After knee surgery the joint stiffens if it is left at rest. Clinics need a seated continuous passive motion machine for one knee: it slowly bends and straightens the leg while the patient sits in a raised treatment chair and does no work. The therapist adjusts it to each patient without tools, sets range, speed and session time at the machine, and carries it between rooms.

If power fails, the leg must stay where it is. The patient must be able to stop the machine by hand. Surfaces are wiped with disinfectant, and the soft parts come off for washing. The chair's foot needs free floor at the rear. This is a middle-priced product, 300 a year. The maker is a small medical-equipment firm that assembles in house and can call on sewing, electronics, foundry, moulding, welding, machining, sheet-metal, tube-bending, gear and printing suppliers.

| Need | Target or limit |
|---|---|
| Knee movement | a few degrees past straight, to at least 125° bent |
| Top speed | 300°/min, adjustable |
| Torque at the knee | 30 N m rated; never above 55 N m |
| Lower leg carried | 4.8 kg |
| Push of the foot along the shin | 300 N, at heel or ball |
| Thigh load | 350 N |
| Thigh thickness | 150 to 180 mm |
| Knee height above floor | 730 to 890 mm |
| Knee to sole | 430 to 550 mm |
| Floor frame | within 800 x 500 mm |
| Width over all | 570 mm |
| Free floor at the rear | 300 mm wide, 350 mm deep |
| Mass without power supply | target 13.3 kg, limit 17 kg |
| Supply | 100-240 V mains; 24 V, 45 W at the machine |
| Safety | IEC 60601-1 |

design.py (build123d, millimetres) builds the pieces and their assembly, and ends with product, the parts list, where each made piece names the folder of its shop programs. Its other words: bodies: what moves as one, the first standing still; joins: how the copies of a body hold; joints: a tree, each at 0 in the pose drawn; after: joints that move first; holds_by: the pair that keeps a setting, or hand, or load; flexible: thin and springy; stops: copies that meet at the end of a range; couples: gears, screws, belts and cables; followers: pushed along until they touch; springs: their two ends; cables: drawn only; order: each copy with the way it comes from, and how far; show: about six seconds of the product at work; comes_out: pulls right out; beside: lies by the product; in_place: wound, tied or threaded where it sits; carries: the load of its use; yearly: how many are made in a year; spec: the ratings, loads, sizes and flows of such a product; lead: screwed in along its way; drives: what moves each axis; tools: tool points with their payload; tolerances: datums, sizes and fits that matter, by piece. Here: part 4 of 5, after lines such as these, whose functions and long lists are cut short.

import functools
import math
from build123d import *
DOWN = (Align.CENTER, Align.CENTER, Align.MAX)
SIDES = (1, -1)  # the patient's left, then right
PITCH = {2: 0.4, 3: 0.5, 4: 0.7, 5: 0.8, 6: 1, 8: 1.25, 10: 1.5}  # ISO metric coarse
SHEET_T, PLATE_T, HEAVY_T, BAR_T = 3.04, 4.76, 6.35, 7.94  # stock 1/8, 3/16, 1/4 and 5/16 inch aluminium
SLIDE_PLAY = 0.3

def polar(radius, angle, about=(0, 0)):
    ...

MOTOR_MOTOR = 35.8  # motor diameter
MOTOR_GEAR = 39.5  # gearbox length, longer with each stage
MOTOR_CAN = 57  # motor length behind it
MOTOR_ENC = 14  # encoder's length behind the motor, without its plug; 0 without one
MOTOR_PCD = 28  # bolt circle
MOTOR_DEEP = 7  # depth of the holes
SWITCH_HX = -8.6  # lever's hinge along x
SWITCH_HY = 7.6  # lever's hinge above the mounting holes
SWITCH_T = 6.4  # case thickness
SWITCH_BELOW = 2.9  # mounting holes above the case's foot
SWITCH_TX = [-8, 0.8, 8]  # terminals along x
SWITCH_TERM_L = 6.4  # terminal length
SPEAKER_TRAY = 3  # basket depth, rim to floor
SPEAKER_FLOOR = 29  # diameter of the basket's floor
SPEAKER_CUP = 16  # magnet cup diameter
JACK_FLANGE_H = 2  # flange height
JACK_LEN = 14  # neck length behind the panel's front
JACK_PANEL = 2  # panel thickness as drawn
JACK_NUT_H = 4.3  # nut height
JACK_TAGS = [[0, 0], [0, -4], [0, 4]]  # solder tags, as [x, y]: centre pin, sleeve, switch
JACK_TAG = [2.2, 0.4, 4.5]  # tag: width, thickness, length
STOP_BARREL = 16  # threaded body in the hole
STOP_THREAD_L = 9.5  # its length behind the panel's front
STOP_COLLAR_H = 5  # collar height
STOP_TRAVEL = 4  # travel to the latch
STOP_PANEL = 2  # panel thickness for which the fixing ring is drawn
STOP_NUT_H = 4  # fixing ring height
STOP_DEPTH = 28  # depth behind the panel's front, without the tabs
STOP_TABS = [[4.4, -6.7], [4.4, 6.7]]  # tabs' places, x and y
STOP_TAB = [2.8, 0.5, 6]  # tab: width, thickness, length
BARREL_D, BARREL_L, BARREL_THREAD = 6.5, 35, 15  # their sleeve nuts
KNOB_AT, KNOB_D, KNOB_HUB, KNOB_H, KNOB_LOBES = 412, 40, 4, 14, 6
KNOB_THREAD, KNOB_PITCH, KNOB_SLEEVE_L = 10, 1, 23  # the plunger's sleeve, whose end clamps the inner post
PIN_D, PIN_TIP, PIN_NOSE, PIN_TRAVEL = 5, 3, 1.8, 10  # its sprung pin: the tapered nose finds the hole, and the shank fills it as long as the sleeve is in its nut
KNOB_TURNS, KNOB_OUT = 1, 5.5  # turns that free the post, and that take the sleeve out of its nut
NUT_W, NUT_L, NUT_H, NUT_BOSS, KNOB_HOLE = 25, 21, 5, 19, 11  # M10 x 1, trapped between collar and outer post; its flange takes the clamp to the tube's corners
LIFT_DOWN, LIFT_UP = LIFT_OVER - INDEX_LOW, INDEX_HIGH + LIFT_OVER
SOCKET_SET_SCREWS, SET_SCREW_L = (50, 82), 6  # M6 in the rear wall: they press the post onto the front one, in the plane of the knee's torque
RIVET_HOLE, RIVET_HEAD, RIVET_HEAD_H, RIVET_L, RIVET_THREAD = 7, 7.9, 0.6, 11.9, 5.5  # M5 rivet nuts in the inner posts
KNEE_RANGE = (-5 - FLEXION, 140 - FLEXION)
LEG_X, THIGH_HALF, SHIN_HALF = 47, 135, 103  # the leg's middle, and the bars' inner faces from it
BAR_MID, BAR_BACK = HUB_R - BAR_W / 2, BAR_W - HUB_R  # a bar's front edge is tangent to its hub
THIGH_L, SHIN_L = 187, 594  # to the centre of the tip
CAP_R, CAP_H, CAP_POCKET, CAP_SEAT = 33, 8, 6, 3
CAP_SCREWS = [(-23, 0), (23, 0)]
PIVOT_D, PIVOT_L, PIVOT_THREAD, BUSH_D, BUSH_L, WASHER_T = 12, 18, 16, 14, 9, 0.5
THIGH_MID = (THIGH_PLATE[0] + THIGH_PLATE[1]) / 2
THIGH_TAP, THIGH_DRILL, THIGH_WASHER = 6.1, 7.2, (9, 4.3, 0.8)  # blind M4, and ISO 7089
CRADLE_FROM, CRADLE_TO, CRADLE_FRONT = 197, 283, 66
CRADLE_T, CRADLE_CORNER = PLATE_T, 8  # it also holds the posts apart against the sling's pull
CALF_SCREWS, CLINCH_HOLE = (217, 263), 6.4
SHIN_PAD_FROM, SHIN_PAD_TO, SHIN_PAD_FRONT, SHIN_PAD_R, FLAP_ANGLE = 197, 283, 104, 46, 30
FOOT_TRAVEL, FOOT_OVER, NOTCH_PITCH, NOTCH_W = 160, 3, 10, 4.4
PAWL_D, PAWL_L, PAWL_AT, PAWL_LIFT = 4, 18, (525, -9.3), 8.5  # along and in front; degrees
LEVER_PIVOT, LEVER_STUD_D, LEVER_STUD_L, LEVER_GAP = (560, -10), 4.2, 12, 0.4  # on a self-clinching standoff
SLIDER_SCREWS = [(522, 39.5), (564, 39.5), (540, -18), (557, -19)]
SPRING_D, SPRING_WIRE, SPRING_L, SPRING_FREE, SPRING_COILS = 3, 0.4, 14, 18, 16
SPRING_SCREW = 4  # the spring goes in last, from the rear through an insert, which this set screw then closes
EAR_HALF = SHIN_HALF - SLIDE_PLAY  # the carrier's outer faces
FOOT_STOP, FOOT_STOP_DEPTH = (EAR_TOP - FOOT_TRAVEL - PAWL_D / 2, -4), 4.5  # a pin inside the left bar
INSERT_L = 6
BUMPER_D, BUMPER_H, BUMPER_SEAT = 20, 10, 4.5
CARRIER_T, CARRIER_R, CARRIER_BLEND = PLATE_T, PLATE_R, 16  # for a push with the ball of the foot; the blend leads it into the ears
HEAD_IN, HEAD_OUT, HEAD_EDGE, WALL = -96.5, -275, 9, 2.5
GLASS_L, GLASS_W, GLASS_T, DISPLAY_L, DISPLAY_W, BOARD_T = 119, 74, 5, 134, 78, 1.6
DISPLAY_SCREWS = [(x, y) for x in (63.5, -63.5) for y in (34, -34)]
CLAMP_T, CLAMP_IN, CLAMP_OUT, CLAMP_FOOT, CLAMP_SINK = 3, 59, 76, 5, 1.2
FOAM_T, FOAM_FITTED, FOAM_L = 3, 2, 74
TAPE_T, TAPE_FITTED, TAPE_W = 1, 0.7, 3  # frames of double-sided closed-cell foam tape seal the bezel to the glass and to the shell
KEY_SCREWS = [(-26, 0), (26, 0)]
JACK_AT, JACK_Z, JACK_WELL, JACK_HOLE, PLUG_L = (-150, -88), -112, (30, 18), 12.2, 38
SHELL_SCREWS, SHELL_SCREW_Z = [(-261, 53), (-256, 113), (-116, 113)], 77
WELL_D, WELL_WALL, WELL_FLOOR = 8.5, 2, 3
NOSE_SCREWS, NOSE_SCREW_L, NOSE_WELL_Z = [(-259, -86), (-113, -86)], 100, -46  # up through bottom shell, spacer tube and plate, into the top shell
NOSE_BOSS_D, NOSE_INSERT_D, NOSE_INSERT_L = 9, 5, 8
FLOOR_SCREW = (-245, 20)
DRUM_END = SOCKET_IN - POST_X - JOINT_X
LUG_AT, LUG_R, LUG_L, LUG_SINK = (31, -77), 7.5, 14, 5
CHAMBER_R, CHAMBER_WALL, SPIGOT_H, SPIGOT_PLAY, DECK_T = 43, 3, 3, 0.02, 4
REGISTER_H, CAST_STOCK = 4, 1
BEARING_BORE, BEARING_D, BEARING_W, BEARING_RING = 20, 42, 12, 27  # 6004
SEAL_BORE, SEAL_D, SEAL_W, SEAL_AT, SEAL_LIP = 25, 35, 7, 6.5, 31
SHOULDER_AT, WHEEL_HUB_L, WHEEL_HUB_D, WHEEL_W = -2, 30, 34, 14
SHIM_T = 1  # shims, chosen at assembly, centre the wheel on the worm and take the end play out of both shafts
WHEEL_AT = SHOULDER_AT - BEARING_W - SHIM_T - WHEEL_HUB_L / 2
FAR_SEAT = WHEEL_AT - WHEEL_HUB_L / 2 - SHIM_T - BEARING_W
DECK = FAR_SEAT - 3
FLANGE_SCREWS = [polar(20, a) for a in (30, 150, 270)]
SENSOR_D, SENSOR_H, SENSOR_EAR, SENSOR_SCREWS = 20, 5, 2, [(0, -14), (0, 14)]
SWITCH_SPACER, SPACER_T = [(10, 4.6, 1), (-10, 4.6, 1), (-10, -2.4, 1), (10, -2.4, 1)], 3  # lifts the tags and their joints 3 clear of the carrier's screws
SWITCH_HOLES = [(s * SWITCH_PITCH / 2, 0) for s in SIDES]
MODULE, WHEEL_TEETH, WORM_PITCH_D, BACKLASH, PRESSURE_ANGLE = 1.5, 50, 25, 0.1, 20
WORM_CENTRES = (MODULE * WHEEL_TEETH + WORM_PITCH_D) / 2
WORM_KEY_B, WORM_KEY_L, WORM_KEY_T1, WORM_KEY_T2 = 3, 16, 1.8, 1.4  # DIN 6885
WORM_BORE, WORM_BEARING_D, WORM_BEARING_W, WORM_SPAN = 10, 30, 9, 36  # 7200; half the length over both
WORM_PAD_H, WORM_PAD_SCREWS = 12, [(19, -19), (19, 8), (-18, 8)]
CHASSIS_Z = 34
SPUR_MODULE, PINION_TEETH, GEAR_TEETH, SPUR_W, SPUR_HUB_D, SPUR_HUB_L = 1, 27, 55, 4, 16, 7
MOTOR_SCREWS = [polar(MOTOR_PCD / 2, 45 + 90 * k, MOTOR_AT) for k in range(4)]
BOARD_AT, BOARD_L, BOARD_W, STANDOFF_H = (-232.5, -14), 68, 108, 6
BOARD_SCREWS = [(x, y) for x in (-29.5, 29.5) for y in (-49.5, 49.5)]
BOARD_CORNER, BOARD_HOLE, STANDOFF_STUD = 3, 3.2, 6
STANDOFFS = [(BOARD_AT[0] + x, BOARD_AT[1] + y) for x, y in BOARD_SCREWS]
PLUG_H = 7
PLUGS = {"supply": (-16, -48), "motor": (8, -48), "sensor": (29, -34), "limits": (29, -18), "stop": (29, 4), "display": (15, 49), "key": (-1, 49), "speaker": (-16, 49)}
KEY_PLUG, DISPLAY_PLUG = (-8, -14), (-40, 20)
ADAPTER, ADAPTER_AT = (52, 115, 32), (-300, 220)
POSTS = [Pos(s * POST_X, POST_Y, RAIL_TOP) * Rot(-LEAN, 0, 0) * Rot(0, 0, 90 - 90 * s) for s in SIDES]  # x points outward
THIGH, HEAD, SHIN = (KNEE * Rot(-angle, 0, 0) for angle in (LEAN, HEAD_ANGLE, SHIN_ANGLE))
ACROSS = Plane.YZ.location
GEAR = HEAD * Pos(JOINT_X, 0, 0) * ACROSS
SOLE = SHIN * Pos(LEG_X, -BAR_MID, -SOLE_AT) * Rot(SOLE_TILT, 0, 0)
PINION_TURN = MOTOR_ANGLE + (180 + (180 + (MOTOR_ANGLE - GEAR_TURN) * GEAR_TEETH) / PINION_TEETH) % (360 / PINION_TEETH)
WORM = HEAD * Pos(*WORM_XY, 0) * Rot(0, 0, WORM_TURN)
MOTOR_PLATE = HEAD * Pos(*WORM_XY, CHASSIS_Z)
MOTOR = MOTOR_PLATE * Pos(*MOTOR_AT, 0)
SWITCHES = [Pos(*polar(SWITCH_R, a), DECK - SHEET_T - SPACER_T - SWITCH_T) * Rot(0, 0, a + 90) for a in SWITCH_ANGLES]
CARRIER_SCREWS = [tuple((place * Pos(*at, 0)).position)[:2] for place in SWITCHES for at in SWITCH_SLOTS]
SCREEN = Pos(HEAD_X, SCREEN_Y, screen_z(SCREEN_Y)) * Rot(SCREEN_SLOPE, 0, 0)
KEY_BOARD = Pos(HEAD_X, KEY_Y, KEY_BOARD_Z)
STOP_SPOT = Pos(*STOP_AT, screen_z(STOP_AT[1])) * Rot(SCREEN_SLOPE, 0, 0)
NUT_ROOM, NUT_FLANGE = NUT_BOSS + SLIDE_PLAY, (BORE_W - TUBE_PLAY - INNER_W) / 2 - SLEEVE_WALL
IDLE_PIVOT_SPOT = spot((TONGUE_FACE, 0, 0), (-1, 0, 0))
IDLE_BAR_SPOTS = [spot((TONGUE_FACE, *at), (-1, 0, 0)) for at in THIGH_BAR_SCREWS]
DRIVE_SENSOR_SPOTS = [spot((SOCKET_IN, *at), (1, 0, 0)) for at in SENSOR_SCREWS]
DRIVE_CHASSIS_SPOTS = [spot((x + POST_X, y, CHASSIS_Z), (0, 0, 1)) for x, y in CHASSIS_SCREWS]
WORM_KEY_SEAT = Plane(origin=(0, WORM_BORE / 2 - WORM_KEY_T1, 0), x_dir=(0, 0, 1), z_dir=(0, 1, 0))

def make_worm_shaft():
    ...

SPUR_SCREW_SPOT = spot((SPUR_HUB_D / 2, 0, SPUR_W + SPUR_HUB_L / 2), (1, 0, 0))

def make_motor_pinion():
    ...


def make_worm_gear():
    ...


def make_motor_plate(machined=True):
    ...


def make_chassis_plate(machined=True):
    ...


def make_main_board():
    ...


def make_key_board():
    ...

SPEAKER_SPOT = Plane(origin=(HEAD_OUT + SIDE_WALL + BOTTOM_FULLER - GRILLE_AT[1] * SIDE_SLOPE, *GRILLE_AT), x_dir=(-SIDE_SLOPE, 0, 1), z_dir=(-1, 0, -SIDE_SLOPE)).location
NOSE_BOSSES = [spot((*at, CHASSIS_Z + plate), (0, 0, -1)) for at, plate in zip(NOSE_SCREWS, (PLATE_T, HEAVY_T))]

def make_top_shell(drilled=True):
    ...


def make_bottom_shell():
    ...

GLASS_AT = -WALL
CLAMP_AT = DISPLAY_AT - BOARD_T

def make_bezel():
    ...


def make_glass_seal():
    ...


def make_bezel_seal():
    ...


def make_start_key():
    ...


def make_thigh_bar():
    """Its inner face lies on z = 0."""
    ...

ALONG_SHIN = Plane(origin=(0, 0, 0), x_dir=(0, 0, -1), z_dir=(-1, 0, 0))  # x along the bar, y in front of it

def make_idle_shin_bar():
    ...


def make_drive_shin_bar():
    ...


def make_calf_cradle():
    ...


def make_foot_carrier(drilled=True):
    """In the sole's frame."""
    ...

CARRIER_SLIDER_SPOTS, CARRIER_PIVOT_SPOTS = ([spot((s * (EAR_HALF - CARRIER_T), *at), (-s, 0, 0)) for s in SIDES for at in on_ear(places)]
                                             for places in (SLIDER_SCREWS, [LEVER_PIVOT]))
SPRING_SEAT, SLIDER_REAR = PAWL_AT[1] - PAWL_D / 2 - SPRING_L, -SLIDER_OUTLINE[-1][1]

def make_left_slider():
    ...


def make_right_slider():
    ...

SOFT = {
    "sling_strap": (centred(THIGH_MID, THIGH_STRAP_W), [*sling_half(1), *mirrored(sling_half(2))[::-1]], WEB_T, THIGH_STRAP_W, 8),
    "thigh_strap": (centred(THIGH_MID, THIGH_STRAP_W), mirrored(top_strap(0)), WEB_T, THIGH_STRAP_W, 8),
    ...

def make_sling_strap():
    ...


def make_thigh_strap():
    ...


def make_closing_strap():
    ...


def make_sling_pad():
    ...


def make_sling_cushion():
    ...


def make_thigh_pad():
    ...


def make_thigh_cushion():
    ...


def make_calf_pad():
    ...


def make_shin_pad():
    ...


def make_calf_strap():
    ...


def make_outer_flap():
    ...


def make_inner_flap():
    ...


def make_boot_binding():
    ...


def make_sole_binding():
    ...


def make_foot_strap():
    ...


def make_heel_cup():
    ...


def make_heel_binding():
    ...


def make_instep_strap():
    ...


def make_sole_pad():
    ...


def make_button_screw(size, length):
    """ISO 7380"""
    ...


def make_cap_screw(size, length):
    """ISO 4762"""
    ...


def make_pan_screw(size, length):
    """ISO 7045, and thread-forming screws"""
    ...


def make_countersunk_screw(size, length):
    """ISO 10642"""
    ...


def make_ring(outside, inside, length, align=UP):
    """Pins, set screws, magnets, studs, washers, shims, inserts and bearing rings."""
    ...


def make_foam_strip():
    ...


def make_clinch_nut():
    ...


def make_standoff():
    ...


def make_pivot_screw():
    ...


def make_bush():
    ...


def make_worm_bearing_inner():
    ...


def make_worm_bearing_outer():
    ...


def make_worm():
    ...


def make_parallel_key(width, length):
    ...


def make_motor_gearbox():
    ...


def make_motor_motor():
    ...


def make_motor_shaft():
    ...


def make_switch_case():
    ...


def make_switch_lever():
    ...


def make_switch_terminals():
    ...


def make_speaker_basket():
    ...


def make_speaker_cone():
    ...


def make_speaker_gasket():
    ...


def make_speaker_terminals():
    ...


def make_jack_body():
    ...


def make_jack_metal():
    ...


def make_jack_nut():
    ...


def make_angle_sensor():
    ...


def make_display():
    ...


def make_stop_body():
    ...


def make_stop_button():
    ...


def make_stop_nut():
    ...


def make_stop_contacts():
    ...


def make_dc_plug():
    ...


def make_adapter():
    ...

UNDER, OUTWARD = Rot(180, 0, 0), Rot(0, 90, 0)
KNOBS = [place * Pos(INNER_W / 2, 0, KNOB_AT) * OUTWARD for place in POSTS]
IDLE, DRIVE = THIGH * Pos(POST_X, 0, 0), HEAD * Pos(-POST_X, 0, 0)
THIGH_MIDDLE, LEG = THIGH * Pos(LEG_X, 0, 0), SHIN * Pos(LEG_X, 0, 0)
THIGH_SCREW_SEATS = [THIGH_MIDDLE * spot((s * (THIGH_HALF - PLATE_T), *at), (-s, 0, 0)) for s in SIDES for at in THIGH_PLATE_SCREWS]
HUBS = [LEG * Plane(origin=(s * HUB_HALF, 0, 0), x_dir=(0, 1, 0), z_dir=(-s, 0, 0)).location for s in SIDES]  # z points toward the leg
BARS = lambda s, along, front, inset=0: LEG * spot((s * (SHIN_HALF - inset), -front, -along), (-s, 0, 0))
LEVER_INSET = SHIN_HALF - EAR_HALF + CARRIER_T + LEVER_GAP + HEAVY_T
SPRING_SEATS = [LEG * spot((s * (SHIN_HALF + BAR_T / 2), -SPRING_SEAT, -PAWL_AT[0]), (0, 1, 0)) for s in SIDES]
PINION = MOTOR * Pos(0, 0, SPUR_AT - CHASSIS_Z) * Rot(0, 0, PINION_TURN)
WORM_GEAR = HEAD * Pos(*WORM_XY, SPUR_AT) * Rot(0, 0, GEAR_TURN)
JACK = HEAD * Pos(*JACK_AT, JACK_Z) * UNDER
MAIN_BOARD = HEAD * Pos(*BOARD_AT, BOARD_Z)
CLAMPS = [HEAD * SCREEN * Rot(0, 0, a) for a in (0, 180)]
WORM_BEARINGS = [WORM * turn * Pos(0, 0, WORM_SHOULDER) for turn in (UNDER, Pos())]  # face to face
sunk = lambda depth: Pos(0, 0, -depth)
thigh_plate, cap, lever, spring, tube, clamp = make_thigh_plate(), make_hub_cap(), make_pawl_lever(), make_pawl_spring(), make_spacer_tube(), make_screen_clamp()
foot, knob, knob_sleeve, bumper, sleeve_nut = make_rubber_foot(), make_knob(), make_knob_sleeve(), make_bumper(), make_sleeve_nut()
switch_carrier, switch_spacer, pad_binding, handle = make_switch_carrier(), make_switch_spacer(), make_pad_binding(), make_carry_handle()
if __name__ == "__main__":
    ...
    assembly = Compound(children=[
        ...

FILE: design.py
        GEAR * Pos(0, 0, DRUM_END) * make_angle_sensor(),  # Angle sensor-1
        *[DRIVE * at * sunk(-SENSOR_EAR) * make_pan_screw(3, 6) for at in DRIVE_SENSOR_SPOTS],  # Sensor screw
        *[GEAR * place * make_switch_case() for place in SWITCHES],  # Limit switch
        *[GEAR * place * make_switch_lever() for place in SWITCHES],  # Switch lever
        *[GEAR * place * make_switch_terminals() for place in SWITCHES],  # Switch terminals
        *[GEAR * place * Pos(*at, 0) * UNDER * make_cap_screw(2, 12) for place in SWITCHES for at in SWITCH_HOLES],  # Switch screw
        *[GEAR * place * Pos(0, 0, SWITCH_T) * switch_spacer for place in SWITCHES],  # Switch spacer
        *[GEAR * place * Pos(0, 0, SWITCH_T + SPACER_T) * switch_carrier for place in SWITCHES],  # Switch carrier
        *[GEAR * Pos(*at, DECK - SHEET_T) * UNDER * make_button_screw(3, 8) for at in CARRIER_SCREWS],  # Switch carrier screw, thread lock
        WORM * make_worm_shaft(),  # Worm shaft-1
        WORM * WORM_KEY_SEAT.location * make_parallel_key(WORM_KEY_B, WORM_KEY_L),  # Worm key-1
        WORM * make_worm(),  # Worm-1
        *[place * make_worm_bearing_outer() for place in WORM_BEARINGS],  # Worm bearing outer ring
        *[place * make_worm_bearing_inner() for place in WORM_BEARINGS],  # Worm bearing inner ring
        MOTOR_PLATE * Pos(0, 0, WORM_SPAN - CHASSIS_Z) * make_ring(WORM_BEARING_D, 22, SHIM_T),  # Worm shim-1
        MOTOR_PLATE * make_motor_plate(),  # Motor plate-1
        *[MOTOR_PLATE * Pos(*at, HEAVY_T) * make_countersunk_screw(4, 12) for at in WORM_PAD_SCREWS],  # Motor plate screw, thread lock
        MOTOR * make_motor_gearbox(),  # Planetary gearbox-1
        MOTOR * make_motor_motor(),  # Motor-1
        MOTOR * Rot(0, 0, PINION_TURN) * make_motor_shaft(),  # Gear motor shaft-1
        *[MOTOR_PLATE * Pos(*at, HEAVY_T) * make_countersunk_screw(3, 12) for at in MOTOR_SCREWS],  # Motor screw, thread lock
        PINION * make_motor_pinion(),  # Motor pinion-1
        WORM_GEAR * make_worm_gear(),  # Worm drive gear-1
        *[place * SPUR_SCREW_SPOT * make_ring(4, 0, 5, DOWN) for place in (PINION, WORM_GEAR)],  # Gear screw, thread lock

        HEAD * Pos(0, 0, CHASSIS_Z) * make_chassis_plate(),  # Chassis plate-1
        *[DRIVE * at * sunk(-PLATE_T) * make_button_screw(5, 12) for at in DRIVE_CHASSIS_SPOTS],  # Chassis screw
        *[HEAD * Pos(*at, NOSE_WELL_Z) * tube for at in NOSE_SCREWS],  # Spacer tube
        *[HEAD * Pos(*at, CHASSIS_Z + PLATE_T) * make_standoff() for at in STANDOFFS],  # Standoff
        MAIN_BOARD * make_main_board(),  # Main board-1
        *[MAIN_BOARD * Pos(*at, BOARD_T) * make_pan_screw(3, 5) for at in BOARD_SCREWS],  # Board screw
        HEAD * make_bottom_shell(),  # Bottom shell-1
        *[HEAD * Pos(*at, NOSE_WELL_Z - WELL_FLOOR) * UNDER * make_cap_screw(4, NOSE_SCREW_L) for at in NOSE_SCREWS],  # Nose screw
        HEAD * Pos(*FLOOR_SCREW, CHASSIS_Z - WELL_FLOOR) * UNDER * make_button_screw(4, 8),  # Floor screw-1
        JACK * make_jack_body(),  # DC socket-1
        JACK * make_jack_metal(),  # DC socket contacts-1
        JACK * sunk(WALL - JACK_PANEL) * make_jack_nut(),  # DC socket nut-1
        JACK * sunk(-JACK_FLANGE_H) * make_dc_plug(),  # DC plug-1
        Pos(*ADAPTER_AT, 0) * make_adapter(),  # Mains adapter-1
        HEAD * SPEAKER_SPOT * make_speaker_basket(),  # Speaker-1
        HEAD * SPEAKER_SPOT * make_speaker_cone(),  # Speaker cone-1
        HEAD * SPEAKER_SPOT * make_speaker_gasket(),  # Speaker gasket-1
        HEAD * SPEAKER_SPOT * make_speaker_terminals(),  # Speaker terminals-1
        HEAD * STOP_SPOT * make_stop_body(),  # Stop button-1
        HEAD * STOP_SPOT * make_stop_button(),  # Stop button plunger-1
        HEAD * STOP_SPOT * sunk(WALL - STOP_PANEL) * make_stop_nut(),  # Stop button nut-1
        HEAD * STOP_SPOT * make_stop_contacts(),  # Stop button contacts-1
        HEAD * make_top_shell(),  # Top shell-1
        *[HEAD * place * make_ring(NOSE_INSERT_D, 4, NOSE_INSERT_L, DOWN) for place in NOSE_BOSSES],  # Shell insert
        *[HEAD * Pos(*at, SHELL_SCREW_Z - WELL_FLOOR) * UNDER * make_pan_screw(3.5, 13) for at in SHELL_SCREWS],  # Shell screw
        HEAD * SCREEN * make_bezel(),  # Bezel-1
        HEAD * SCREEN * sunk(TAPE_T - TAPE_FITTED) * make_bezel_seal(),  # Bezel seal-1
        HEAD * SCREEN * Pos(0, 0, GLASS_AT + TAPE_FITTED - TAPE_T) * make_glass_seal(),  # Glass seal-1
        HEAD * SCREEN * Pos(0, 0, CLAMP_AT) * make_display(),  # Touch display-1
        *[place * clamp for place in CLAMPS],  # Screen clamp
        *[place * Pos(CLAMP_OUT, 0, -WALL - FOAM_FITTED) * make_foam_strip() for place in CLAMPS],  # Clamp foam
        *[HEAD * SCREEN * Pos(*at, CLAMP_AT - CLAMP_T + CLAMP_SINK) * UNDER * make_pan_screw(2.9, 9.5) for at in DISPLAY_SCREWS],  # Screen screw
        HEAD * KEY_BOARD * Pos(0, 0, BOARD_T) * make_start_key(),  # Start key-1
        HEAD * KEY_BOARD * make_key_board(),  # Key board-1
        *[HEAD * KEY_BOARD * Pos(*at, 0) * UNDER * make_pan_screw(2.9, 9.5) for at in KEY_SCREWS],  # Key board screw

        THIGH_MIDDLE * Pos(THIGH_HALF, 0, 0) * ACROSS * make_thigh_bar(),  # Thigh bar-1
        *[IDLE * at * sunk(-BAR_T) * make_countersunk_screw(6, 20) for at in IDLE_BAR_SPOTS],  # Thigh bar screw
        *[THIGH_MIDDLE * Pos(0, THIGH_MID, 0) * Rot(0, 0, 90 - 90 * s) * thigh_plate for s in SIDES],  # Thigh plate
        *[place * make_ring(*THIGH_WASHER) for place in THIGH_SCREW_SEATS],  # Thigh plate washer
        *[place * sunk(-THIGH_WASHER[2]) * make_button_screw(4, 10) for place in THIGH_SCREW_SEATS],  # Thigh plate screw, thread lock
        THIGH_MIDDLE * make_sling_strap(),  # Sling strap-1
        THIGH_MIDDLE * make_thigh_strap(),  # Thigh strap-1
        THIGH_MIDDLE * make_closing_strap(),  # Closing strap-1
        THIGH_MIDDLE * make_sling_pad(),  # Sling pad-1
        THIGH_MIDDLE * make_sling_cushion(),  # Sling cushion-1
        THIGH_MIDDLE * make_thigh_pad(),  # Thigh pad-1
        THIGH_MIDDLE * make_thigh_cushion(),  # Thigh cushion-1

        LEG * make_idle_shin_bar(),  # Idle shin bar-1
        LEG * make_drive_shin_bar(),  # Drive shin bar-1
        HUBS[0] * sunk(BAR_T) * UNDER * make_bush(),  # Pivot bush-1
        IDLE * IDLE_PIVOT_SPOT * sunk(WASHER_T - PIVOT_L) * make_ring(18, PIVOT_D + 0.1, WASHER_T),  # Pivot washer-1
        IDLE * IDLE_PIVOT_SPOT * sunk(-PIVOT_L) * make_pivot_screw(),  # Pivot screw, thread lock-1
        *[HUBS[1] * Pos(*at, 0) * make_button_screw(6, 16) for at in FLANGE_SCREWS],  # Hub screw, thread lock
        *[place * cap for place in HUBS],  # Hub cap
        *[place * Pos(*at, CAP_SEAT) * make_cap_screw(4, 10) for place in HUBS for at in CAP_SCREWS],  # Cap screw
        LEG * make_calf_cradle(),  # Calf cradle-1
        *[BARS(s, along, BAR_MID, CRADLE_T) * make_clinch_nut() for s in SIDES for along in CALF_SCREWS],  # Clinch nut
        *[BARS(s, along, BAR_MID, -BAR_T) * UNDER * make_button_screw(5, 16) for s in SIDES for along in CALF_SCREWS],  # Cradle screw
        LEG * make_calf_pad(),  # Calf pad-1
        LEG * make_shin_pad(),  # Shin pad-1
        *[LEG * Pos(0, 0, -along) * Rot(0, a, 0) * pad_binding for along, a in ((SHIN_PAD_TO, 0), (SHIN_PAD_FROM, 180))],  # Pad binding
        LEG * make_calf_strap(),  # Calf strap-1
        *[BARS(s, SHIN_L, BAR_MID) * bumper for s in SIDES],  # Tip bumper
        *[BARS(s, SHIN_L, BAR_MID, BUMPER_SEAT) * make_button_screw(4, 12) for s in SIDES],  # Bumper screw, thread lock
        BARS(1, *FOOT_STOP, -FOOT_STOP_DEPTH) * make_ring(PAWL_D, PAWL_D - 1.6, 8),  # Foot stop pin-1

        SOLE * make_foot_carrier(),  # Foot carrier-1
        LEG * Pos(EAR_HALF, 0, 0) * make_left_slider(),  # Left slider-1
        LEG * Pos(-EAR_HALF, 0, 0) * make_right_slider(),  # Right slider-1
        *[BARS(s, *at, SLIDE_PLAY) * make_ring(4, 3, INSERT_L, DOWN) for s in SIDES for at in SLIDER_SCREWS],  # Slider insert
        *[SOLE * at * make_countersunk_screw(3, 10) for at in CARRIER_SLIDER_SPOTS],  # Slider screw
        *[LEG * Pos(s * (SHIN_HALF - LEVER_INSET + HEAVY_T / 2), 0, 0) * ALONG_SHIN.location * lever for s in SIDES],  # Pawl lever
        *[BARS(s, *PAWL_AT, LEVER_INSET - PAWL_L) * make_ring(PAWL_D, 0, PAWL_L) for s in SIDES],  # Pawl pin
        *[SOLE * at * sunk(CARRIER_T) * make_ring(LEVER_STUD_D, 3, LEVER_STUD_L) for at in CARRIER_PIVOT_SPOTS],  # Lever stud
        *[SOLE * at * sunk(CARRIER_T - LEVER_STUD_L) * make_pan_screw(3, 6) for at in CARRIER_PIVOT_SPOTS],  # Lever screw, thread lock
        *[place * UNDER * spring for place in SPRING_SEATS],  # Pawl spring
        *[place * Pos(0, 0, SLIDER_REAR + SPRING_SEAT) * make_ring(SPRING_SCREW + 1, SPRING_SCREW, INSERT_L, DOWN) for place in SPRING_SEATS],  # Spring insert
        *[place * Pos(0, 0, INSERT_L) * make_ring(SPRING_SCREW, 0, INSERT_L, DOWN) for place in SPRING_SEATS],  # Spring screw, thread lock
        SOLE * Pos(0, 0, CARRIER_T) * make_sole_pad(),  # Sole pad-1
        SOLE * make_outer_flap(),  # Outer flap-1
        SOLE * make_inner_flap(),  # Inner flap-1
        SOLE * make_heel_cup(),  # Heel cup-1
        SOLE * make_boot_binding(),  # Boot binding-1
        SOLE * make_heel_binding(),  # Heel binding-1
        SOLE * make_sole_binding(),  # Sole binding-1
        SOLE * make_foot_strap(),  # Foot strap-1
        SOLE * make_instep_strap(),  # Instep strap-1
    ])


def made(folder, material, finish, **more):
    return {"folder": folder, "material": material, "finish": finish, **more}


def thread(size, start, end, male=False, pitch=None):
    return {"male": male, "d": size, "pitch": pitch or PITCH[size], "from": list(start), "to": list(end)}


def copies(name, *numbers):
    """Name-1 to name-n, or the numbers listed."""
    return [f"{name}-{k}" for k in (range(1, numbers[0] + 1) if len(numbers) == 1 else numbers)]


def point(frame, *at):
    return [round(v, 4) for v in (frame * Pos(*at)).position]


def way(frame, *direction):
    return [round(v, 6) for v in ((frame * Pos(*direction)).position - frame.position).normalized()]


def put(names, frame, direction, travel):
    return {"put": [names] if isinstance(names, str) else names, "from": way(frame, *direction), "travel": travel}


def group(name, *steps):
    return {"group": name, "steps": list(steps)}


def first(*names):
    return {"put": list(names)}


def station(frame, at, heading=None, body="head"):
    return [body, point(frame, *at), *([way(frame, *heading)] if heading else [])]


def lead(plug, diameter, start, *way_there, colour="grey", aside=(0, 0)):
    """A sheathed lead inside the head, from a part to its plug on the main board."""
    shift = Pos(*aside, 0)
    return {"d": diameter, "finish": f"{colour} plastic",
            "through": [start, *[station(HEAD * shift, at) for at in way_there], station(MAIN_BOARD * shift, (*PLUGS[plug], BOARD_T + PLUG_H), NOT_Z)]}


def pair(plug, terminals, *way_there, along=0):
    """Two wires side by side, from a part's terminals to two pins of a plug, so far from its middle."""
    upright = abs(PLUGS[plug][0]) > BOARD_L / 3
    return [lead(plug, 1.4, start, *way_there, colour=colour, aside=(0, along + s) if upright else (along + s, 0)) for start, colour, s in zip(terminals, ("red", "black"), (-1, 1))]


WHITE, GREY, BLACK, CLOTH = "#f1f2f4 paint", "#626b73 paint", "#1c1c1e paint", "#26272b fabric"
SHEET, CAST = "aluminium 5052-H32", "aluminium A356"
GEAR_MOTOR = "planetary gear motor 36 mm, 24 V, 110 rpm, 1.5 N m, encoder"
MICROSWITCH = "subminiature microswitch with lever, roller, 20 x 10, 5 A, solder"
WORM_BEARING = "angular contact ball bearing 7200 B, 10 x 30 x 9"
JACK_NAME = "DC barrel socket, panel 5.5 x 2.5, M12, 24 V 5 A"
LOUDSPEAKER = "small loudspeaker 36 x 5.5, 8 ohm, 0.5 W"
STOP_NAME = "emergency stop button 16 mm, 30 mm head, twist release, 1 NC"
# Only the left pin can be parked. The right one snaps into the next hole when it is let go, and stays in it however far the star is undone in its nut.
PLUNGERS = {side: f"clamping index plunger M10x1, pin {PIN_D}, travel {PIN_TRAVEL}, star knob 40, {rest} rest position" for side, rest in (("Left", "with"), ("Right", "no"))}
FLOOR, X, NOT_X, Z, NOT_Z = Pos(), (1, 0, 0), (-1, 0, 0), (0, 0, 1), (0, 0, -1)
LOOSE_KNOBS = {"left knob": 360 * KNOB_TURNS, "right knob": 360 * KNOB_TURNS}
PULLED_PINS = {"left pin": PIN_TRAVEL, "right pin": PIN_TRAVEL}

LIFTED_PAWLS = {"left pawl": PAWL_LIFT, "right pawl": PAWL_LIFT}
NUT_SHIFT = NUT_H - NUT_FLANGE  # the knob's nut goes up between the collar's skirt and sleeve, and then so far in
NAMED = list(zip((1, 2), ("left", "right"), SIDES))
MOTOR_PARTS = ["Planetary gearbox-1", "Motor-1"]
SPEAKER_PARTS = ["Speaker-1", "Speaker cone-1", "Speaker gasket-1", "Speaker terminals-1"]
BOOT_PARTS = ["Inner flap-1", "Outer flap-1", "Heel cup-1", "Boot binding-1", "Heel binding-1", "Sole binding-1", "Foot strap-1", "Instep strap-1"]
SWITCH_TAGS = [[station(GEAR * place, (x, -SWITCH_BELOW - SWITCH_TERM_L, SWITCH_T / 2), (0, -1, 0)) for x in SWITCH_TX[::2]] for place in SWITCHES]  # common, normally closed
RATED_TORQUE, PEAK_TORQUE, TOP_SPEED = 30, 45, 5
LEG_KG, FOOT_BALL = 4.8, 160

product = {
    "name": "Seated knee CPM machine",
    "yearly": 300,
    "pieces": {
        "Rail": made("rail", "aluminium 6061-T6", WHITE),
        "Cross plate": made("cross_plate", SHEET, WHITE),
        "Post bracket": made("post_bracket", CAST, GREY),
        "Outer post": made("outer_post", "aluminium 6061-T6", WHITE),
        "Inner post": made("inner_post", "structural steel S355", "chrome"),
        "Carry handle": made("carry_handle", SHEET, GREY),
        "Collar": made("collar", "PA6-GF30", "#626b73 plastic"),
        "Guide shoe": made("guide_shoe", "acetal (POM)", "white plastic"),
        "Idle socket": made("idle_socket", CAST, GREY),
        "Drive socket": made("drive_socket", CAST, GREY),
        "Gear case": made("gear_case", CAST, WHITE),
        "Thigh link": made("thigh_link", CAST, WHITE),
        "Output shaft": made("output_shaft", "steel C45", "steel"),
        "Worm shaft": made("worm_shaft", "steel C45", "steel"),
        "Switch carrier": made("switch_carrier", SHEET, "aluminium"),
        "Motor pinion": made("motor_pinion", "steel C45", "steel"),
        "Worm drive gear": made("worm_gear", "steel C45", "steel"),
        "Motor plate": made("motor_plate", "aluminium 6061-T6", "aluminium"),
        "Limit cam": made("limit_cam", "PA12", "white plastic"),
        "Chassis plate": made("chassis_plate", SHEET, "aluminium"),
        "Spacer tube": made("spacer_tube", "aluminium 6063-T6", "aluminium"),
        "Main board": made("main_board", "FR4", "green"),
        "Key board": made("key_board", "FR4", "green"),
        "Top shell": made("top_shell", "PC-ABS V0", "#f1f2f4 plastic"),
        "Bottom shell": made("bottom_shell", "PC-ABS V0", "#f1f2f4 plastic"),
        "Bezel": made("bezel", "PA12", "#3d5a63 paint"),
        "Bezel seal": made("bezel_seal", "foam", "black foam"),
        "Glass seal": made("glass_seal", "foam", "black foam"),
        "Screen clamp": made("screen_clamp", "PA12", "white plastic"),
        "Start key": made("start_key", "silicone", "#d9f7e2 rubber"),
        "Thigh bar": made("thigh_bar", SHEET, WHITE),
        "Thigh plate": made("thigh_plate", SHEET, BLACK),
        "Idle shin bar": made("idle_shin_bar", SHEET, WHITE),
        "Drive shin bar": made("drive_shin_bar", SHEET, WHITE),
        "Hub cap": made("hub_cap", "ABS", "#f1f2f4 plastic"),
        "Calf cradle": made("calf_cradle", SHEET, BLACK),
        "Foot carrier": made("foot_carrier", SHEET, BLACK),
        "Left slider": made("left_slider", "PA12", "#626b73 plastic"),
        "Right slider": made("right_slider", "PA12", "#626b73 plastic"),
        "Pawl lever": made("pawl_lever", SHEET, WHITE),
        "Pawl spring": made("pawl_spring", "spring steel", "steel"),
        "Switch spacer": made("switch_spacer", "PA12", "white plastic"),
        **{folder.replace("_", " ").capitalize(): made(folder, "fabric", CLOTH) for folder in (*SOFT, "heel_cup", "heel_binding", "pad_binding", "instep_strap", "sole_pad")},
        "Thigh cushion": made("thigh_cushion", "foam", CLOTH),
        "Sling cushion": made("sling_cushion", "foam", CLOTH),
        "Knob nut": made("knob_nut", "steel C45", "zinc steel"),
        **{name: {"bought": standard} for name, standard in {
            "Cross plate screw": "ISO7380 M6x12", "Foot screw": "ISO7380 M6x12", "Bracket screw": "ISO7380 M8x25",
            "Case screw": "ISO4762 M6x20", "Saddle screw, thread lock": "ISO4762 M6x16", "Lid screw": "ISO4762 M5x16", "Output bearing outer ring": "BEARING 6004",
            "Output bearing inner ring": "BEARING 6004", "Cam screw, thread lock": "ISO4026 M3x10",
            "Cam insert": "INSERT M3x6", "Sensor screw": "ISO7045 M3x6", "Switch screw": "ISO4762 M2x12", "Switch carrier screw, thread lock": "ISO7380 M3x8",
            "Motor plate screw, thread lock": "ISO10642 M4x12", "Motor screw, thread lock": "ISO10642 M3x12", "Gear screw, thread lock": "ISO4026 M4x5",
            "Chassis screw": "ISO7380 M5x12",
            "Shell insert": "INSERT M4x8", "Board screw": "ISO7045 M3x5", "Floor screw": "ISO7380 M4x8", "Shell screw": "TAPPING 3.5x13",
            "Screen screw": "TAPPING 2.9x9.5", "Key board screw": "TAPPING 2.9x9.5", "Thigh bar screw": "ISO10642 M6x20", "Hub screw, thread lock": "ISO7380 M6x16",
            "Clinch nut": "CLINCH M5", "Slider insert": "INSERT M3x6", "Slider screw": "ISO10642 M3x10", "Lever stud": "STANDOFF M3x12",
            "Lever screw, thread lock": "ISO7045 M3x6", "Spring insert": "INSERT M4x6", "Spring screw, thread lock": "ISO4026 M4x6"}.items()},
        **{name: {"bought": standard, "finish": "stainless steel"} for name, standard in {
            "Post screw": "ISO7380 M5x16", "Collar screw": "TAPPING 3.9x8", "Socket screw, thread lock": "ISO4762 M5x20", "Cradle screw": "ISO7380 M5x16",
            "Socket set screw, thread lock": f"ISO4026 M6x{SET_SCREW_L}",
            "Handle screw, thread lock": "ISO7380 M5x16",
            "Bumper screw, thread lock": "ISO7380 M4x12", "Nose screw": f"ISO4762 M4x{NOSE_SCREW_L}", "Thigh plate screw, thread lock": "ISO7380 M4x10",
            "Thigh plate washer": "ISO7089 M4"}.items()},
        "Lug screw": {"bought": "ISO4762 M5x20", "finish": "blackened steel"},
        "Cap screw": {"bought": "ISO4762 M4x10", "finish": "blackened steel"},
        "Rubber foot": {"bought": "rubber foot 38 x 20 with steel washer, screw hole M6, 36 kg", "material": "rubber", "finish": "black rubber", "grams": 23},
        "Tip bumper": {"bought": "cylindrical rubber bumper 20 x 10 with steel washer, screw hole M4", "material": "rubber", "finish": "black rubber", "grams": 3.5},
        **{f"{side} post knob": {"bought": plunger, "material": "nylon and hardened steel", "finish": "black plastic", "grams": 20} for side, plunger in PLUNGERS.items()},
        **{f"{side} knob sleeve": {"bought": plunger, "material": "steel", "finish": "zinc steel", "grams": 10.5,
                                   "threads": [thread(KNOB_THREAD, (0, 0, KNOB_SLEEVE_L), (0, 0, 0), True, KNOB_PITCH)]} for side, plunger in PLUNGERS.items()},
        "Shoe pin": {"bought": "slotted spring pin ISO 8752 5 x 28, heavy duty, 17.54 kN", "material": "spring steel", "finish": "oiled spring steel", "grams": 2.6},
        "Foot stop pin": {"bought": "slotted spring pin ISO 8752 4 x 8, heavy duty, 11.24 kN", "material": "spring steel", "finish": "oiled spring steel", "grams": 0.5},
        "Pawl pin": {"bought": "grooved pin ISO 8745 4 x 18, half-length taper grooved", "material": "steel", "finish": "zinc steel", "grams": 1.8},
        "Stop pin": {"bought": "hardened dowel pin 5 m6 x 20, steel, ISO 8734", "material": "hardened steel, 60 HRC", "finish": "ground steel", "grams": 3.1},
        "Output shim": {"bought": "shim ring 20 x 28 x 1, steel, DIN 988", "material": "steel strip, cold rolled", "finish": "steel", "grams": 2.4},
        "Worm shim": {"bought": "shim ring 22 x 30 x 1, steel, DIN 988", "material": "steel strip, cold rolled", "finish": "steel", "grams": 2.6},
        "Rivet nut": {"bought": "blind rivet nut M5, reduced head, sheet 0.5-3, steel", "material": "zinc steel", "finish": "zinc steel", "grams": 1.64,
                      "threads": [thread(5, (0, 0, RIVET_THREAD - RIVET_L), (0, 0, -RIVET_L))]},
        "Clamp foam": {"bought": "self-adhesive foam strip 5 x 3, 74 long", "material": "foam", "finish": "black foam", "grams": 0.2},
        "Sleeve nut": {"bought": "sleeve nut M5 x 35, barrel 6.5, button head 10, hexagon socket 3", "material": "stainless steel 304", "finish": "stainless steel", "grams": 8,
                       "threads": [thread(5, (0, 0, -BARREL_L), (0, 0, BARREL_THREAD - BARREL_L))]},
        "Shaft seal": {"bought": "rotary shaft seal DIN 3760 25 x 35 x 7, type A, nbr", "material": "rubber NBR", "finish": "black rubber", "grams": 6},
        "Worm wheel": {"bought": "throated worm wheel, module 1.5, 50 teeth, bore 20 H7 with keyway, 54 N m", "material": "aluminium bronze", "finish": "bronze", "grams": 515},
        "Worm": {"bought": "ground worm, module 1.5, one start, right hand, bore 10 H7 with keyway", "material": "case-hardened steel 16MnCr5, 59 HRC",
                 "finish": "ground steel", "grams": 118},
        "Wheel key": {"bought": "parallel key DIN6885 A 6 x 6 x 28, steel C45", "material": "steel C45", "finish": "bright steel", "grams": 7.55},
        "Worm key": {"bought": "parallel key DIN6885 A 3 x 3 x 16, steel C45", "material": "steel C45", "finish": "bright steel", "grams": 1.08},
        "Circlip": {"bought": "shaft circlip DIN 471 20 x 1.2, groove 19 x 1.3", "material": "spring steel", "finish": "blackened spring steel", "grams": 1.3, "flexible": True},
        "Worm bearing outer ring": {"bought": WORM_BEARING, "material": "bearing steel 100Cr6", "finish": "steel", "grams": 19},
        "Worm bearing inner ring": {"bought": WORM_BEARING, "material": "bearing steel 100Cr6", "finish": "steel", "grams": 12},
        "Planetary gearbox": {"bought": GEAR_MOTOR, "material": "steel and zinc", "finish": "steel", "grams": 181.7,
                              "threads": [thread(3, (*polar(MOTOR_PCD / 2, a), 0), (*polar(MOTOR_PCD / 2, a), -MOTOR_DEEP)) for a in range(45, 360, 90)]},
        "Motor": {"bought": GEAR_MOTOR, "material": "zinc steel", "finish": "grey zinc steel", "grams": 227},
        "Gear motor shaft": {"bought": GEAR_MOTOR, "material": "steel C45", "finish": "steel", "grams": 11},
        "Limit switch": {"bought": MICROSWITCH, "material": "pbt", "finish": "black plastic", "grams": 1.3},
        "Switch terminals": {"bought": MICROSWITCH, "material": "brass", "finish": "silver-plated", "grams": 0.28},
        "Switch lever": {"bought": MICROSWITCH, "material": "stainless steel 301", "finish": "stainless steel", "grams": 0.25},
        "Angle sensor": {"bought": "absolute magnetic angle sensor 20 mm, 5 V, analogue output", "material": "pbt", "finish": "black plastic", "grams": 6},
        "Sensor magnet": {"bought": "disc magnet 6 x 3, diametrically magnetised", "material": "neodymium", "finish": "nickel", "grams": 0.6},
        "Standoff": {"bought": "hexagon standoff M3 x 6, male and female, brass", "material": "brass", "finish": "brass", "grams": 1.2,
                     "threads": [thread(3, (0, 0, STANDOFF_H), (0, 0, 1)), thread(3, (0, 0, 0), (0, 0, -STANDOFF_STUD), True)]},
        "Touch display": {"bought": "5 inch serial touch display 800 x 480, 5 V 2 W", "material": "glass", "finish": "#7f9cc4 plastic", "grams": 120},
        "Speaker": {"bought": LOUDSPEAKER, "material": "zinc steel", "finish": "zinc steel", "grams": 8.5},
        "Speaker cone": {"bought": LOUDSPEAKER, "material": "paper or polyester film", "finish": "black", "grams": 0.26, "flexible": True},
        "Speaker gasket": {"bought": LOUDSPEAKER, "material": "grey board", "finish": "grey", "grams": 0.15},
        "Speaker terminals": {"bought": LOUDSPEAKER, "material": "epoxy board with solder pads", "finish": "green", "grams": 0.057},
        "Stop button": {"bought": STOP_NAME, "material": "pa6", "finish": "#e8c21a plastic", "grams": 2.9,
                        "threads": [thread(STOP_BARREL, (0, 0, 0), (0, 0, -STOP_THREAD_L), True, 1)]},
        "Stop button plunger": {"bought": STOP_NAME, "material": "pa6", "finish": "#c0281e plastic", "grams": 5},
        "Stop button nut": {"bought": STOP_NAME, "material": "pa6", "finish": "black plastic", "grams": 0.5,
                            "threads": [thread(STOP_BARREL, (0, 0, -STOP_PANEL), (0, 0, -STOP_PANEL - STOP_NUT_H), pitch=1)]},
        "Stop button contacts": {"bought": STOP_NAME, "material": "pa6 and brass", "finish": "black plastic", "grams": 9},
        "DC socket": {"bought": JACK_NAME, "material": "pa6, glass-filled", "finish": "black plastic", "grams": 2, "threads": [thread(12, (0, 0, 0), (0, 0, -JACK_LEN), True, 1)]},
        "DC socket contacts": {"bought": JACK_NAME, "material": "brass, nickel-plated", "finish": "nickel", "grams": 0.55},
        "DC socket nut": {"bought": JACK_NAME, "material": "brass, nickel-plated", "finish": "nickel", "grams": 2,
                          "threads": [thread(12, (0, 0, -JACK_PANEL), (0, 0, -JACK_PANEL - JACK_NUT_H), pitch=1)]},
        "DC plug": {"bought": "DC plug 5.5 x 2.5 on the adapter's lead", "material": "PVC", "finish": "black plastic", "grams": 8},
        "Mains adapter": {"bought": "medical desktop power supply 100-240 V to 24 V, 1.9 A, 45 W, class II", "material": "PC", "finish": "black plastic", "grams": 220},
        "Pivot screw, thread lock": {"bought": "low-head shoulder screw 12 x 18, M10", "material": "alloy steel 42CrMo4", "finish": "steel", "grams": 33,
                                     "threads": [thread(10, (0, 0, -PIVOT_L), (0, 0, -PIVOT_L - PIVOT_THREAD), True)]},
        "Pivot bush": {"bought": "flanged plain bush 12 x 14 x 9, flange 20, plastic", "material": "filled pa6 with solid lubricant", "finish": "dark grey plastic", "grams": 0.8},
        "Pivot washer": {"bought": "polymer thrust washer 12 x 18 x 0.5", "material": "filled pa6 with solid lubricant", "finish": "dark grey plastic", "grams": 0.1},
    },
    "bodies": {
        "base": [],
        "left knob": ["Left knob sleeve-1"],
        "right knob": ["Right knob sleeve-1"],
        "left pin": ["Left post knob-1"],
        "right pin": ["Right post knob-1"],
        "head": [*copies("Inner post", 2), *copies("Guide shoe", 4), *copies("Shoe pin", 4), *copies("Rivet nut", 8), *copies("Carry handle", 2), *copies("Handle screw, thread lock", 4), "Idle socket-1", "Drive socket-1",
                 *copies("Socket screw, thread lock", 4), *copies("Socket set screw, thread lock", 4),
                 "Gear case-1", *copies("Case screw", 3), "Saddle screw, thread lock-1", "Thigh link-1", *copies("Lid screw", 3), "Lug screw-1", "Shaft seal-1",
                 *copies("Output bearing outer ring", 2), "Worm shim-1", "Angle sensor-1", *copies("Sensor screw", 2), *copies("Limit switch", 2), *copies("Switch terminals", 2),
                 *copies("Switch screw", 4), *copies("Switch spacer", 2), *copies("Switch carrier", 2), *copies("Switch carrier screw, thread lock", 4),
                 *copies("Worm bearing outer ring", 2), "Motor plate-1", *copies("Motor plate screw, thread lock", 3), *MOTOR_PARTS,
                 *copies("Motor screw, thread lock", 4), "Chassis plate-1", *copies("Chassis screw", 2), *copies("Spacer tube", 2), *copies("Standoff", 4),
                 "Main board-1", *copies("Board screw", 4), "Bottom shell-1", *copies("Nose screw", 2), "Floor screw-1", "DC socket-1", "DC socket contacts-1",
                 "DC socket nut-1", "DC plug-1", *SPEAKER_PARTS, "Stop button-1", "Stop button nut-1", "Stop button contacts-1", "Top shell-1", *copies("Shell screw", 3),
                 "Bezel-1", "Bezel seal-1", "Glass seal-1", "Touch display-1", *copies("Screen clamp", 2), *copies("Clamp foam", 2), *copies("Screen screw", 4),
                 *copies("Shell insert", 2), "Start key-1", "Key board-1", *copies("Key board screw", 2),
                 "Thigh bar-1", *copies("Thigh bar screw", 3), *copies("Thigh plate", 2), *copies("Thigh plate screw, thread lock", 4), *copies("Thigh plate washer", 4),
                 "Sling strap-1", "Thigh strap-1", "Closing strap-1", "Sling pad-1", "Sling cushion-1", "Thigh pad-1", "Thigh cushion-1", "Pivot screw, thread lock-1", "Pivot washer-1"],
        "motor shaft": ["Gear motor shaft-1", "Motor pinion-1", "Gear screw, thread lock-1"],
        "worm": ["Worm shaft-1", "Worm key-1", "Worm-1", "Worm drive gear-1", "Gear screw, thread lock-2", *copies("Worm bearing inner ring", 2)],
        "stop button": ["Stop button plunger-1"],
        "flexion switch": ["Switch lever-1"],
        "extension switch": ["Switch lever-2"],
        "shin": ["Output shaft-1", *copies("Output bearing inner ring", 2), *copies("Output shim", 2), "Wheel key-1", "Worm wheel-1", "Circlip-1", "Stop pin-1", "Limit cam-1",
                 "Cam insert-1", "Cam screw, thread lock-1", "Sensor magnet-1", "Idle shin bar-1", "Drive shin bar-1", "Pivot bush-1", *copies("Hub screw, thread lock", 3),
                 *copies("Hub cap", 2), *copies("Cap screw", 4), "Calf cradle-1", *copies("Clinch nut", 4), *copies("Cradle screw", 4), "Calf pad-1", "Shin pad-1",
                 *copies("Pad binding", 2), "Calf strap-1", *copies("Tip bumper", 2), *copies("Bumper screw, thread lock", 2), "Foot stop pin-1"],
        "foot": ["Foot carrier-1", "Left slider-1", "Right slider-1", *copies("Slider insert", 8), *copies("Slider screw", 8), *copies("Lever stud", 2),
                 *copies("Lever screw, thread lock", 2), *copies("Pawl spring", 2), *copies("Spring insert", 2), *copies("Spring screw, thread lock", 2), "Sole pad-1", *BOOT_PARTS],
        "left pawl": ["Pawl lever-1", "Pawl pin-1"],
        "right pawl": ["Pawl lever-2", "Pawl pin-2"],
    },
    "joins": [
        *[[f"Shoe pin-{k}", f"Inner post-{(k + 1) // 2}", "press"] for k in range(1, 5)],
        *[[f"Rivet nut-{k}", f"Inner post-{(k + 3) // 4}", "crimp"] for k in range(1, 9)],
        ["Shaft seal-1", "Thigh link-1", "press"],
        *[[pin, "Output shaft-1", "press"] for pin in ("Stop pin-1", *copies("Output bearing inner ring", 2))],
        ["Circlip-1", "Output shaft-1", "snap"],
        ["Worm bearing inner ring-2", "Worm shaft-1", "press"],
        ["Sensor magnet-1", "Limit cam-1", "glue"],
        ["Cam insert-1", "Limit cam-1", "press"],  # melted in hot
        ["Speaker gasket-1", "Bottom shell-1", "glue"], *[[f"Clamp foam-{k}", f"Screen clamp-{k}", "glue"] for k in (1, 2)],
        ["Bezel seal-1", "Bezel-1", "glue"], ["Bezel seal-1", "Top shell-1", "glue"], ["Glass seal-1", "Bezel-1", "glue"], ["Glass seal-1", "Touch display-1", "glue"],
        *[[insert, "Top shell-1", "press"] for insert in copies("Shell insert", 2)],  # melted in hot
        ["Spacer tube-1", "Chassis plate-1", "glue"], ["Spacer tube-2", "Motor plate-1", "glue"],
        ["DC plug-1", "DC socket contacts-1", "press"],  # plugged in by hand, and held by the contact's spring
        *[[part, "Idle shin bar-1", "press"] for part in ("Pivot bush-1", "Foot stop pin-1")],
        *[[nut, "Calf cradle-1", "press"] for nut in copies("Clinch nut", 4)],
        *[[stud, "Foot carrier-1", "press"] for stud in copies("Lever stud", 2)],  # clinched: the hexagon head that sinks into the sheet is not drawn
        *[[insert, "Left slider-1" if k < 4 else "Right slider-1", "press"] for k, insert in enumerate(copies("Slider insert", 8))],  # melted in hot
        ["Spring insert-1", "Left slider-1", "press"], ["Spring insert-2", "Right slider-1", "press"],  # melted in hot
        *[[f"Pawl pin-{k}", f"Pawl lever-{k}", "press"] for k in (1, 2)],
        ["Sling pad-1", "Sling strap-1", "sew"], ["Thigh pad-1", "Thigh strap-1", "sew"], ["Shin pad-1", "Calf strap-1", "sew"],
        *[["Sling strap-1", plate, "tie"] for plate in copies("Thigh plate", 2)],  # each tail folds back and holds on hook-and-loop tape
        ["Closing strap-1", "Thigh plate-1", "tie"], ["Thigh strap-1", "Thigh plate-2", "tie"],  # each folds back and holds on hook-and-loop tape, which also closes the two on top
        ["Calf strap-1", "Calf cradle-1", "tie"],  # it runs through the cradle's slots and closes with hook-and-loop tape
        ["Sling cushion-1", "Sling pad-1", "glue"], ["Thigh cushion-1", "Thigh pad-1", "glue"],
        ["Calf pad-1", "Calf cradle-1", "glue"], ["Sole pad-1", "Foot carrier-1", "glue"],  # on hook tape, to come off for washing
        *[[panel, "Sole pad-1", "sew"] for panel in BOOT_PARTS[:3]], ["Boot binding-1", "Outer flap-1", "sew"],
        ["Heel binding-1", "Heel cup-1", "sew"], ["Sole binding-1", "Sole pad-1", "sew"], *[[binding, "Shin pad-1", "sew"] for binding in copies("Pad binding", 2)],
        *[[strap, "Outer flap-1", "sew"] for strap in BOOT_PARTS[-2:]],  # at one end; the other closes the boot with hook-and-loop tape
    ],
    "joints": [
        *[{"name": f"{side} knob", "type": "screw", "on": "base", "moves": f"{side} knob", "at": point(KNOBS[k - 1], 0, 0, 0), "axis": [s, 0, 0], "pitch": KNOB_PITCH,
           "range": [0, 360 * KNOB_OUT], "comes_out": True} for k, side, s in NAMED],
        *[{"name": f"{side} pin", "type": "slide", "on": f"{side} knob", "moves": f"{side} pin", "at": point(KNOBS[k - 1], 0, 0, 0), "axis": [s, 0, 0], "range": [0, PIN_TRAVEL]}
          for k, side, s in NAMED],
        {"name": "lift", "type": "slide", "on": "base", "moves": "head", "at": point(POSTS[0], 0, 0, KNOB_AT), "axis": way(THIGH, *Z), "range": [-LIFT_DOWN, LIFT_UP],
         "after": {**LOOSE_KNOBS, **PULLED_PINS}, "holds_by": ["Right post knob-1", "Inner post-2"]},  # on both posts, the pin stands in an index hole and the sleeve clamps
        # The knee's range is the controller's: the limit switches open 2 degrees past each end, and the stop pin meets its slot's end at 5
        {"name": "knee", "type": "hinge", "on": "head", "moves": "shin", "at": point(GEAR, 0, 0, 0), "axis": list(X), "range": list(KNEE_RANGE)},
        {"name": "worm", "type": "hinge", "on": "head", "moves": "worm", "at": point(WORM, 0, 0, 0), "axis": way(HEAD, *Z)},
        {"name": "motor", "type": "hinge", "on": "head", "moves": "motor shaft", "at": point(MOTOR, 0, 0, 0), "axis": way(HEAD, *Z)},
        *[{"name": name, "type": "hinge", "on": "head", "moves": name, "at": point(GEAR * place, SWITCH_HX, SWITCH_HY, SWITCH_T / 2), "axis": list(NOT_X), "range": [0, 10.5]}
          for name, place in zip(("flexion switch", "extension switch"), SWITCHES)],
        {"name": "stop button", "type": "slide", "on": "head", "moves": "stop button", "at": point(HEAD * STOP_SPOT, 0, 0, STOP_COLLAR_H), "axis": way(HEAD * STOP_SPOT, *NOT_Z),
         "range": [0, STOP_TRAVEL]},
        {"name": "foot", "type": "slide", "on": "shin", "moves": "foot", "at": point(LEG, 0, -BAR_MID, -PAWL_AT[0]), "axis": way(SHIN, *Z), "range": [-FOOT_OVER, FOOT_TRAVEL],
         "after": LIFTED_PAWLS, "holds_by": ["Pawl pin-1", "Idle shin bar-1"]},  # on both bars, the pin stands in a notch
        *[{"name": f"{side} pawl", "type": "hinge", "on": "foot", "moves": f"{side} pawl", "at": point(BARS(s, *LEVER_PIVOT, LEVER_INSET), 0, 0, 0), "axis": list(NOT_X),
           "range": [0, PAWL_LIFT]} for _, side, s in NAMED],
    ],
    "stops": [
        {"joint": "lift", "at": -LIFT_DOWN, "between": ["Guide shoe-1", "Sleeve nut-2"]},
        {"joint": "lift", "at": LIFT_UP, "between": ["Guide shoe-2", "Collar-1"]},
        {"joint": "foot", "at": -FOOT_OVER, "between": ["Foot carrier-1", "Tip bumper-1"]},
        {"joint": "foot", "at": FOOT_TRAVEL, "between": ["Foot carrier-1", "Foot stop pin-1"]},
        *[{"joint": f"{side} pawl", "at": PAWL_LIFT, "between": [f"Pawl pin-{k}", "Foot carrier-1"]} for k, side, _ in NAMED],
    ],
    "couples": [
        {"follows": "worm", "drive": "knee", "ratio": WHEEL_TEETH, "between": ["Worm-1", "Worm wheel-1"]},
        {"follows": "motor", "drive": "worm", "ratio": -GEAR_TEETH / PINION_TEETH, "between": ["Motor pinion-1", "Worm drive gear-1"]},
    ],
    "followers": [{"joint": name, "between": [f"Switch lever-{k}", "Limit cam-1"], "toward": -1} for k, name in ((1, "flexion switch"), (2, "extension switch"))],
    "springs": [{"copy": f"Pawl spring-{k}", "from": ["foot", point(BARS(s, PAWL_AT[0], SPRING_SEAT, -BAR_T / 2), 0, 0, 0)],
                 "to": [f"{side} pawl", point(BARS(s, PAWL_AT[0], SPRING_SEAT + SPRING_L, -BAR_T / 2), 0, 0, 0)]} for k, side, s in NAMED],
    "drives": [{"joint": "knee", "by": ["Planetary gearbox-1", "Gear motor shaft-1"], "rated": RATED_TORQUE, "peak": PEAK_TORQUE, "speed": TOP_SPEED}],
    "tools": [{"on": "Calf cradle-1", "at": point(LEG, 0, -BAR_MID, -CRADLE_TO), "payload_kg": LEG_KG}],
    "carries": [{"on": ["Calf cradle-1"], "newtons": 200}, {"on": copies("Thigh plate", 2), "newtons": 350}],  # the sling: a thigh, and the reaction to the peak torque
    # Supply rails. 24 V, 1.9 A: adapter, DC socket, supply lead, 2 A fuse F1 and reverse diode D1 on the main board.
    #   Motor rail, 24 V, 1.3 A at most: through relay K1 to bridge U3 and its shunt; motor lead, cores 1 and 2. The controller holds the torque lower, by the shunt's reading.
    #   K1's coil runs through the stop button's direct-opening contact (stop lead), which stays open until the mushroom is twisted free. The controller reads it,
    #   and flip-flop U5 keeps K1 out, whatever the controller does, until the start key is pressed.
    #   5 V, 1 A: converter U1, for the controller, the Hall encoder (motor lead, cores 3 to 6), the angle sensor, the display and the key board, each on its own lead.
    # Each limit switch opens the bridge input of its own direction (limits lead); the speaker hangs on Q2. The worm holds the leg, so there is no brake, and no wire crosses a joint.
    "cables": [
        # The adapter's own lead; its mains cord is left off
        {"d": 4, "finish": "black rubber", "through": [station(JACK, (0, 0, JACK_FLANGE_H + PLUG_L), Z), *[station(FLOOR, *stop, body="base") for stop in (
            [(-215, -125, 505)], [(-240, -95, 400)], [(-240, -125, 200)], [(-250, -150, 40)], [(-280, -110, 2), (-0.3, 1, 0)], [(-310, 60, 2), (0, 1, 0)],
            [(ADAPTER_AT[0], ADAPTER_AT[1] - ADAPTER[1] / 2, ADAPTER[2] / 2), (0, 1, 0)])]]},
        *pair("supply", [station(JACK, (*at, -JACK_LEN - JACK_TAG[2]), NOT_Z) for at in JACK_TAGS[:2]], (-170, -96, -66), (-225, -86, -20), (-243, -84, 30), (-246, -82, 56)),
        lead("motor", 4, station(MOTOR, (0, -0.2 * MOTOR_MOTOR, -MOTOR_GEAR - MOTOR_CAN - MOTOR_ENC - 4.5), NOT_Z),
             (-187, -78, -98), (-206, -80, -78), (-220, -88, 10), (-224, -90, 54)),
        *pair("limits", SWITCH_TAGS[0], (-176, 5.5, 58), (-190, -11, 69), along=2.5),
        *pair("limits", SWITCH_TAGS[1], (-174, -35.5, 36), (-178, -31.5, 56), (-191, -31.5, 68), along=-2.5),
        lead("sensor", 3.5, station(GEAR, (*polar(SENSOR_D / 2, 150), DRUM_END + SENSOR_H / 2), (*polar(1, 150), 0)), (-179, -30, 18), (-181, -40, 34), (-186, -42, 62)),
        # These three lie in a loop, so that the top shell lifts far enough to unplug them.
        *pair("stop", [station(HEAD * STOP_SPOT, (*at, -STOP_DEPTH - STOP_TAB[2]), NOT_Z) for at in STOP_TABS],
              (-224, 100, 49), (-198, 103, 48), (-180, 86, 54), (-180, 55, 64), (-186, 20, 68)),
        lead("display", 3.7, station(HEAD * SCREEN, (*DISPLAY_PLUG, CLAMP_AT - 6), NOT_Z), (-226, 14, 67), (-226, 3, 63),
             (-234, -12, 65), (-251, -13, 66), (-260, 2, 67), (-252, 18, 69), (-230, 29, 70)),
        lead("key", 3.5, station(HEAD * KEY_BOARD, (*KEY_PLUG, 0), NOT_Z), (-191, 70, 68), (-194, 86, 61), (-211, 88, 60), (-224, 72, 65), (-232, 51, 70)),
        *pair("speaker", [station(HEAD * SPEAKER_SPOT, (s * SPEAKER_CUP / 10, -(SPEAKER_FLOOR + SPEAKER_CUP) / 4, -SPEAKER_TRAY - 1.3), NOT_Z) for s in SIDES],
              (-254, 68, 66), (-248, 50, 69)),
    ],
    "tolerances": {
        "Gear case": {"datums": [[0, CHAMBER_R + CHAMBER_WALL / 2, 0], [CHAMBER_R, 0, -REGISTER_H / 2], [*LUG_AT, -LUG_L / 2]],
                      "features": [{"at": [BEARING_D / 2, 0, FAR_SEAT + BEARING_W / 2], "size": "H7", "position": 0.05, "ra": 0.8},
                                   {"at": [-WORM_CENTRES - WORM_BEARING_D / 2, 0, WHEEL_AT], "size": "H7", "position": 0.06, "ra": 0.8}]},
        "Thigh link": {"datums": [[0, CHAMBER_R + CHAMBER_WALL / 2, 0], [CHAMBER_R - SPIGOT_PLAY, 0, -SPIGOT_H / 2], [*LUG_AT, LUG_SINK]],
                       "features": [{"at": [BEARING_D / 2, 0, SHOULDER_AT - BEARING_W / 2], "size": "H7", "position": 0.05, "ra": 0.8},
                                    {"at": [SEAL_D / 2, 0, SEAL_AT - SEAL_W / 2], "size": "H8", "position": 0.1, "ra": 1.6}]},
    },
    "beside": ["Mains adapter-1"],
    "order": [
        first("Cross plate-1"),
        put(copies("Rail", 2), FLOOR, Z, 30),
        put(copies("Cross plate screw", 4), FLOOR, NOT_Z, 20),
        put(copies("Post bracket", 2), FLOOR, Z, 30),
        put(copies("Bracket screw", 6), FLOOR, NOT_Z, 40),
        put(copies("Rubber foot", 4), FLOOR, NOT_Z, 30),
        put(copies("Foot screw", 4), FLOOR, NOT_Z, 40),
        put(copies("Outer post", 2), THIGH, Z, 100),
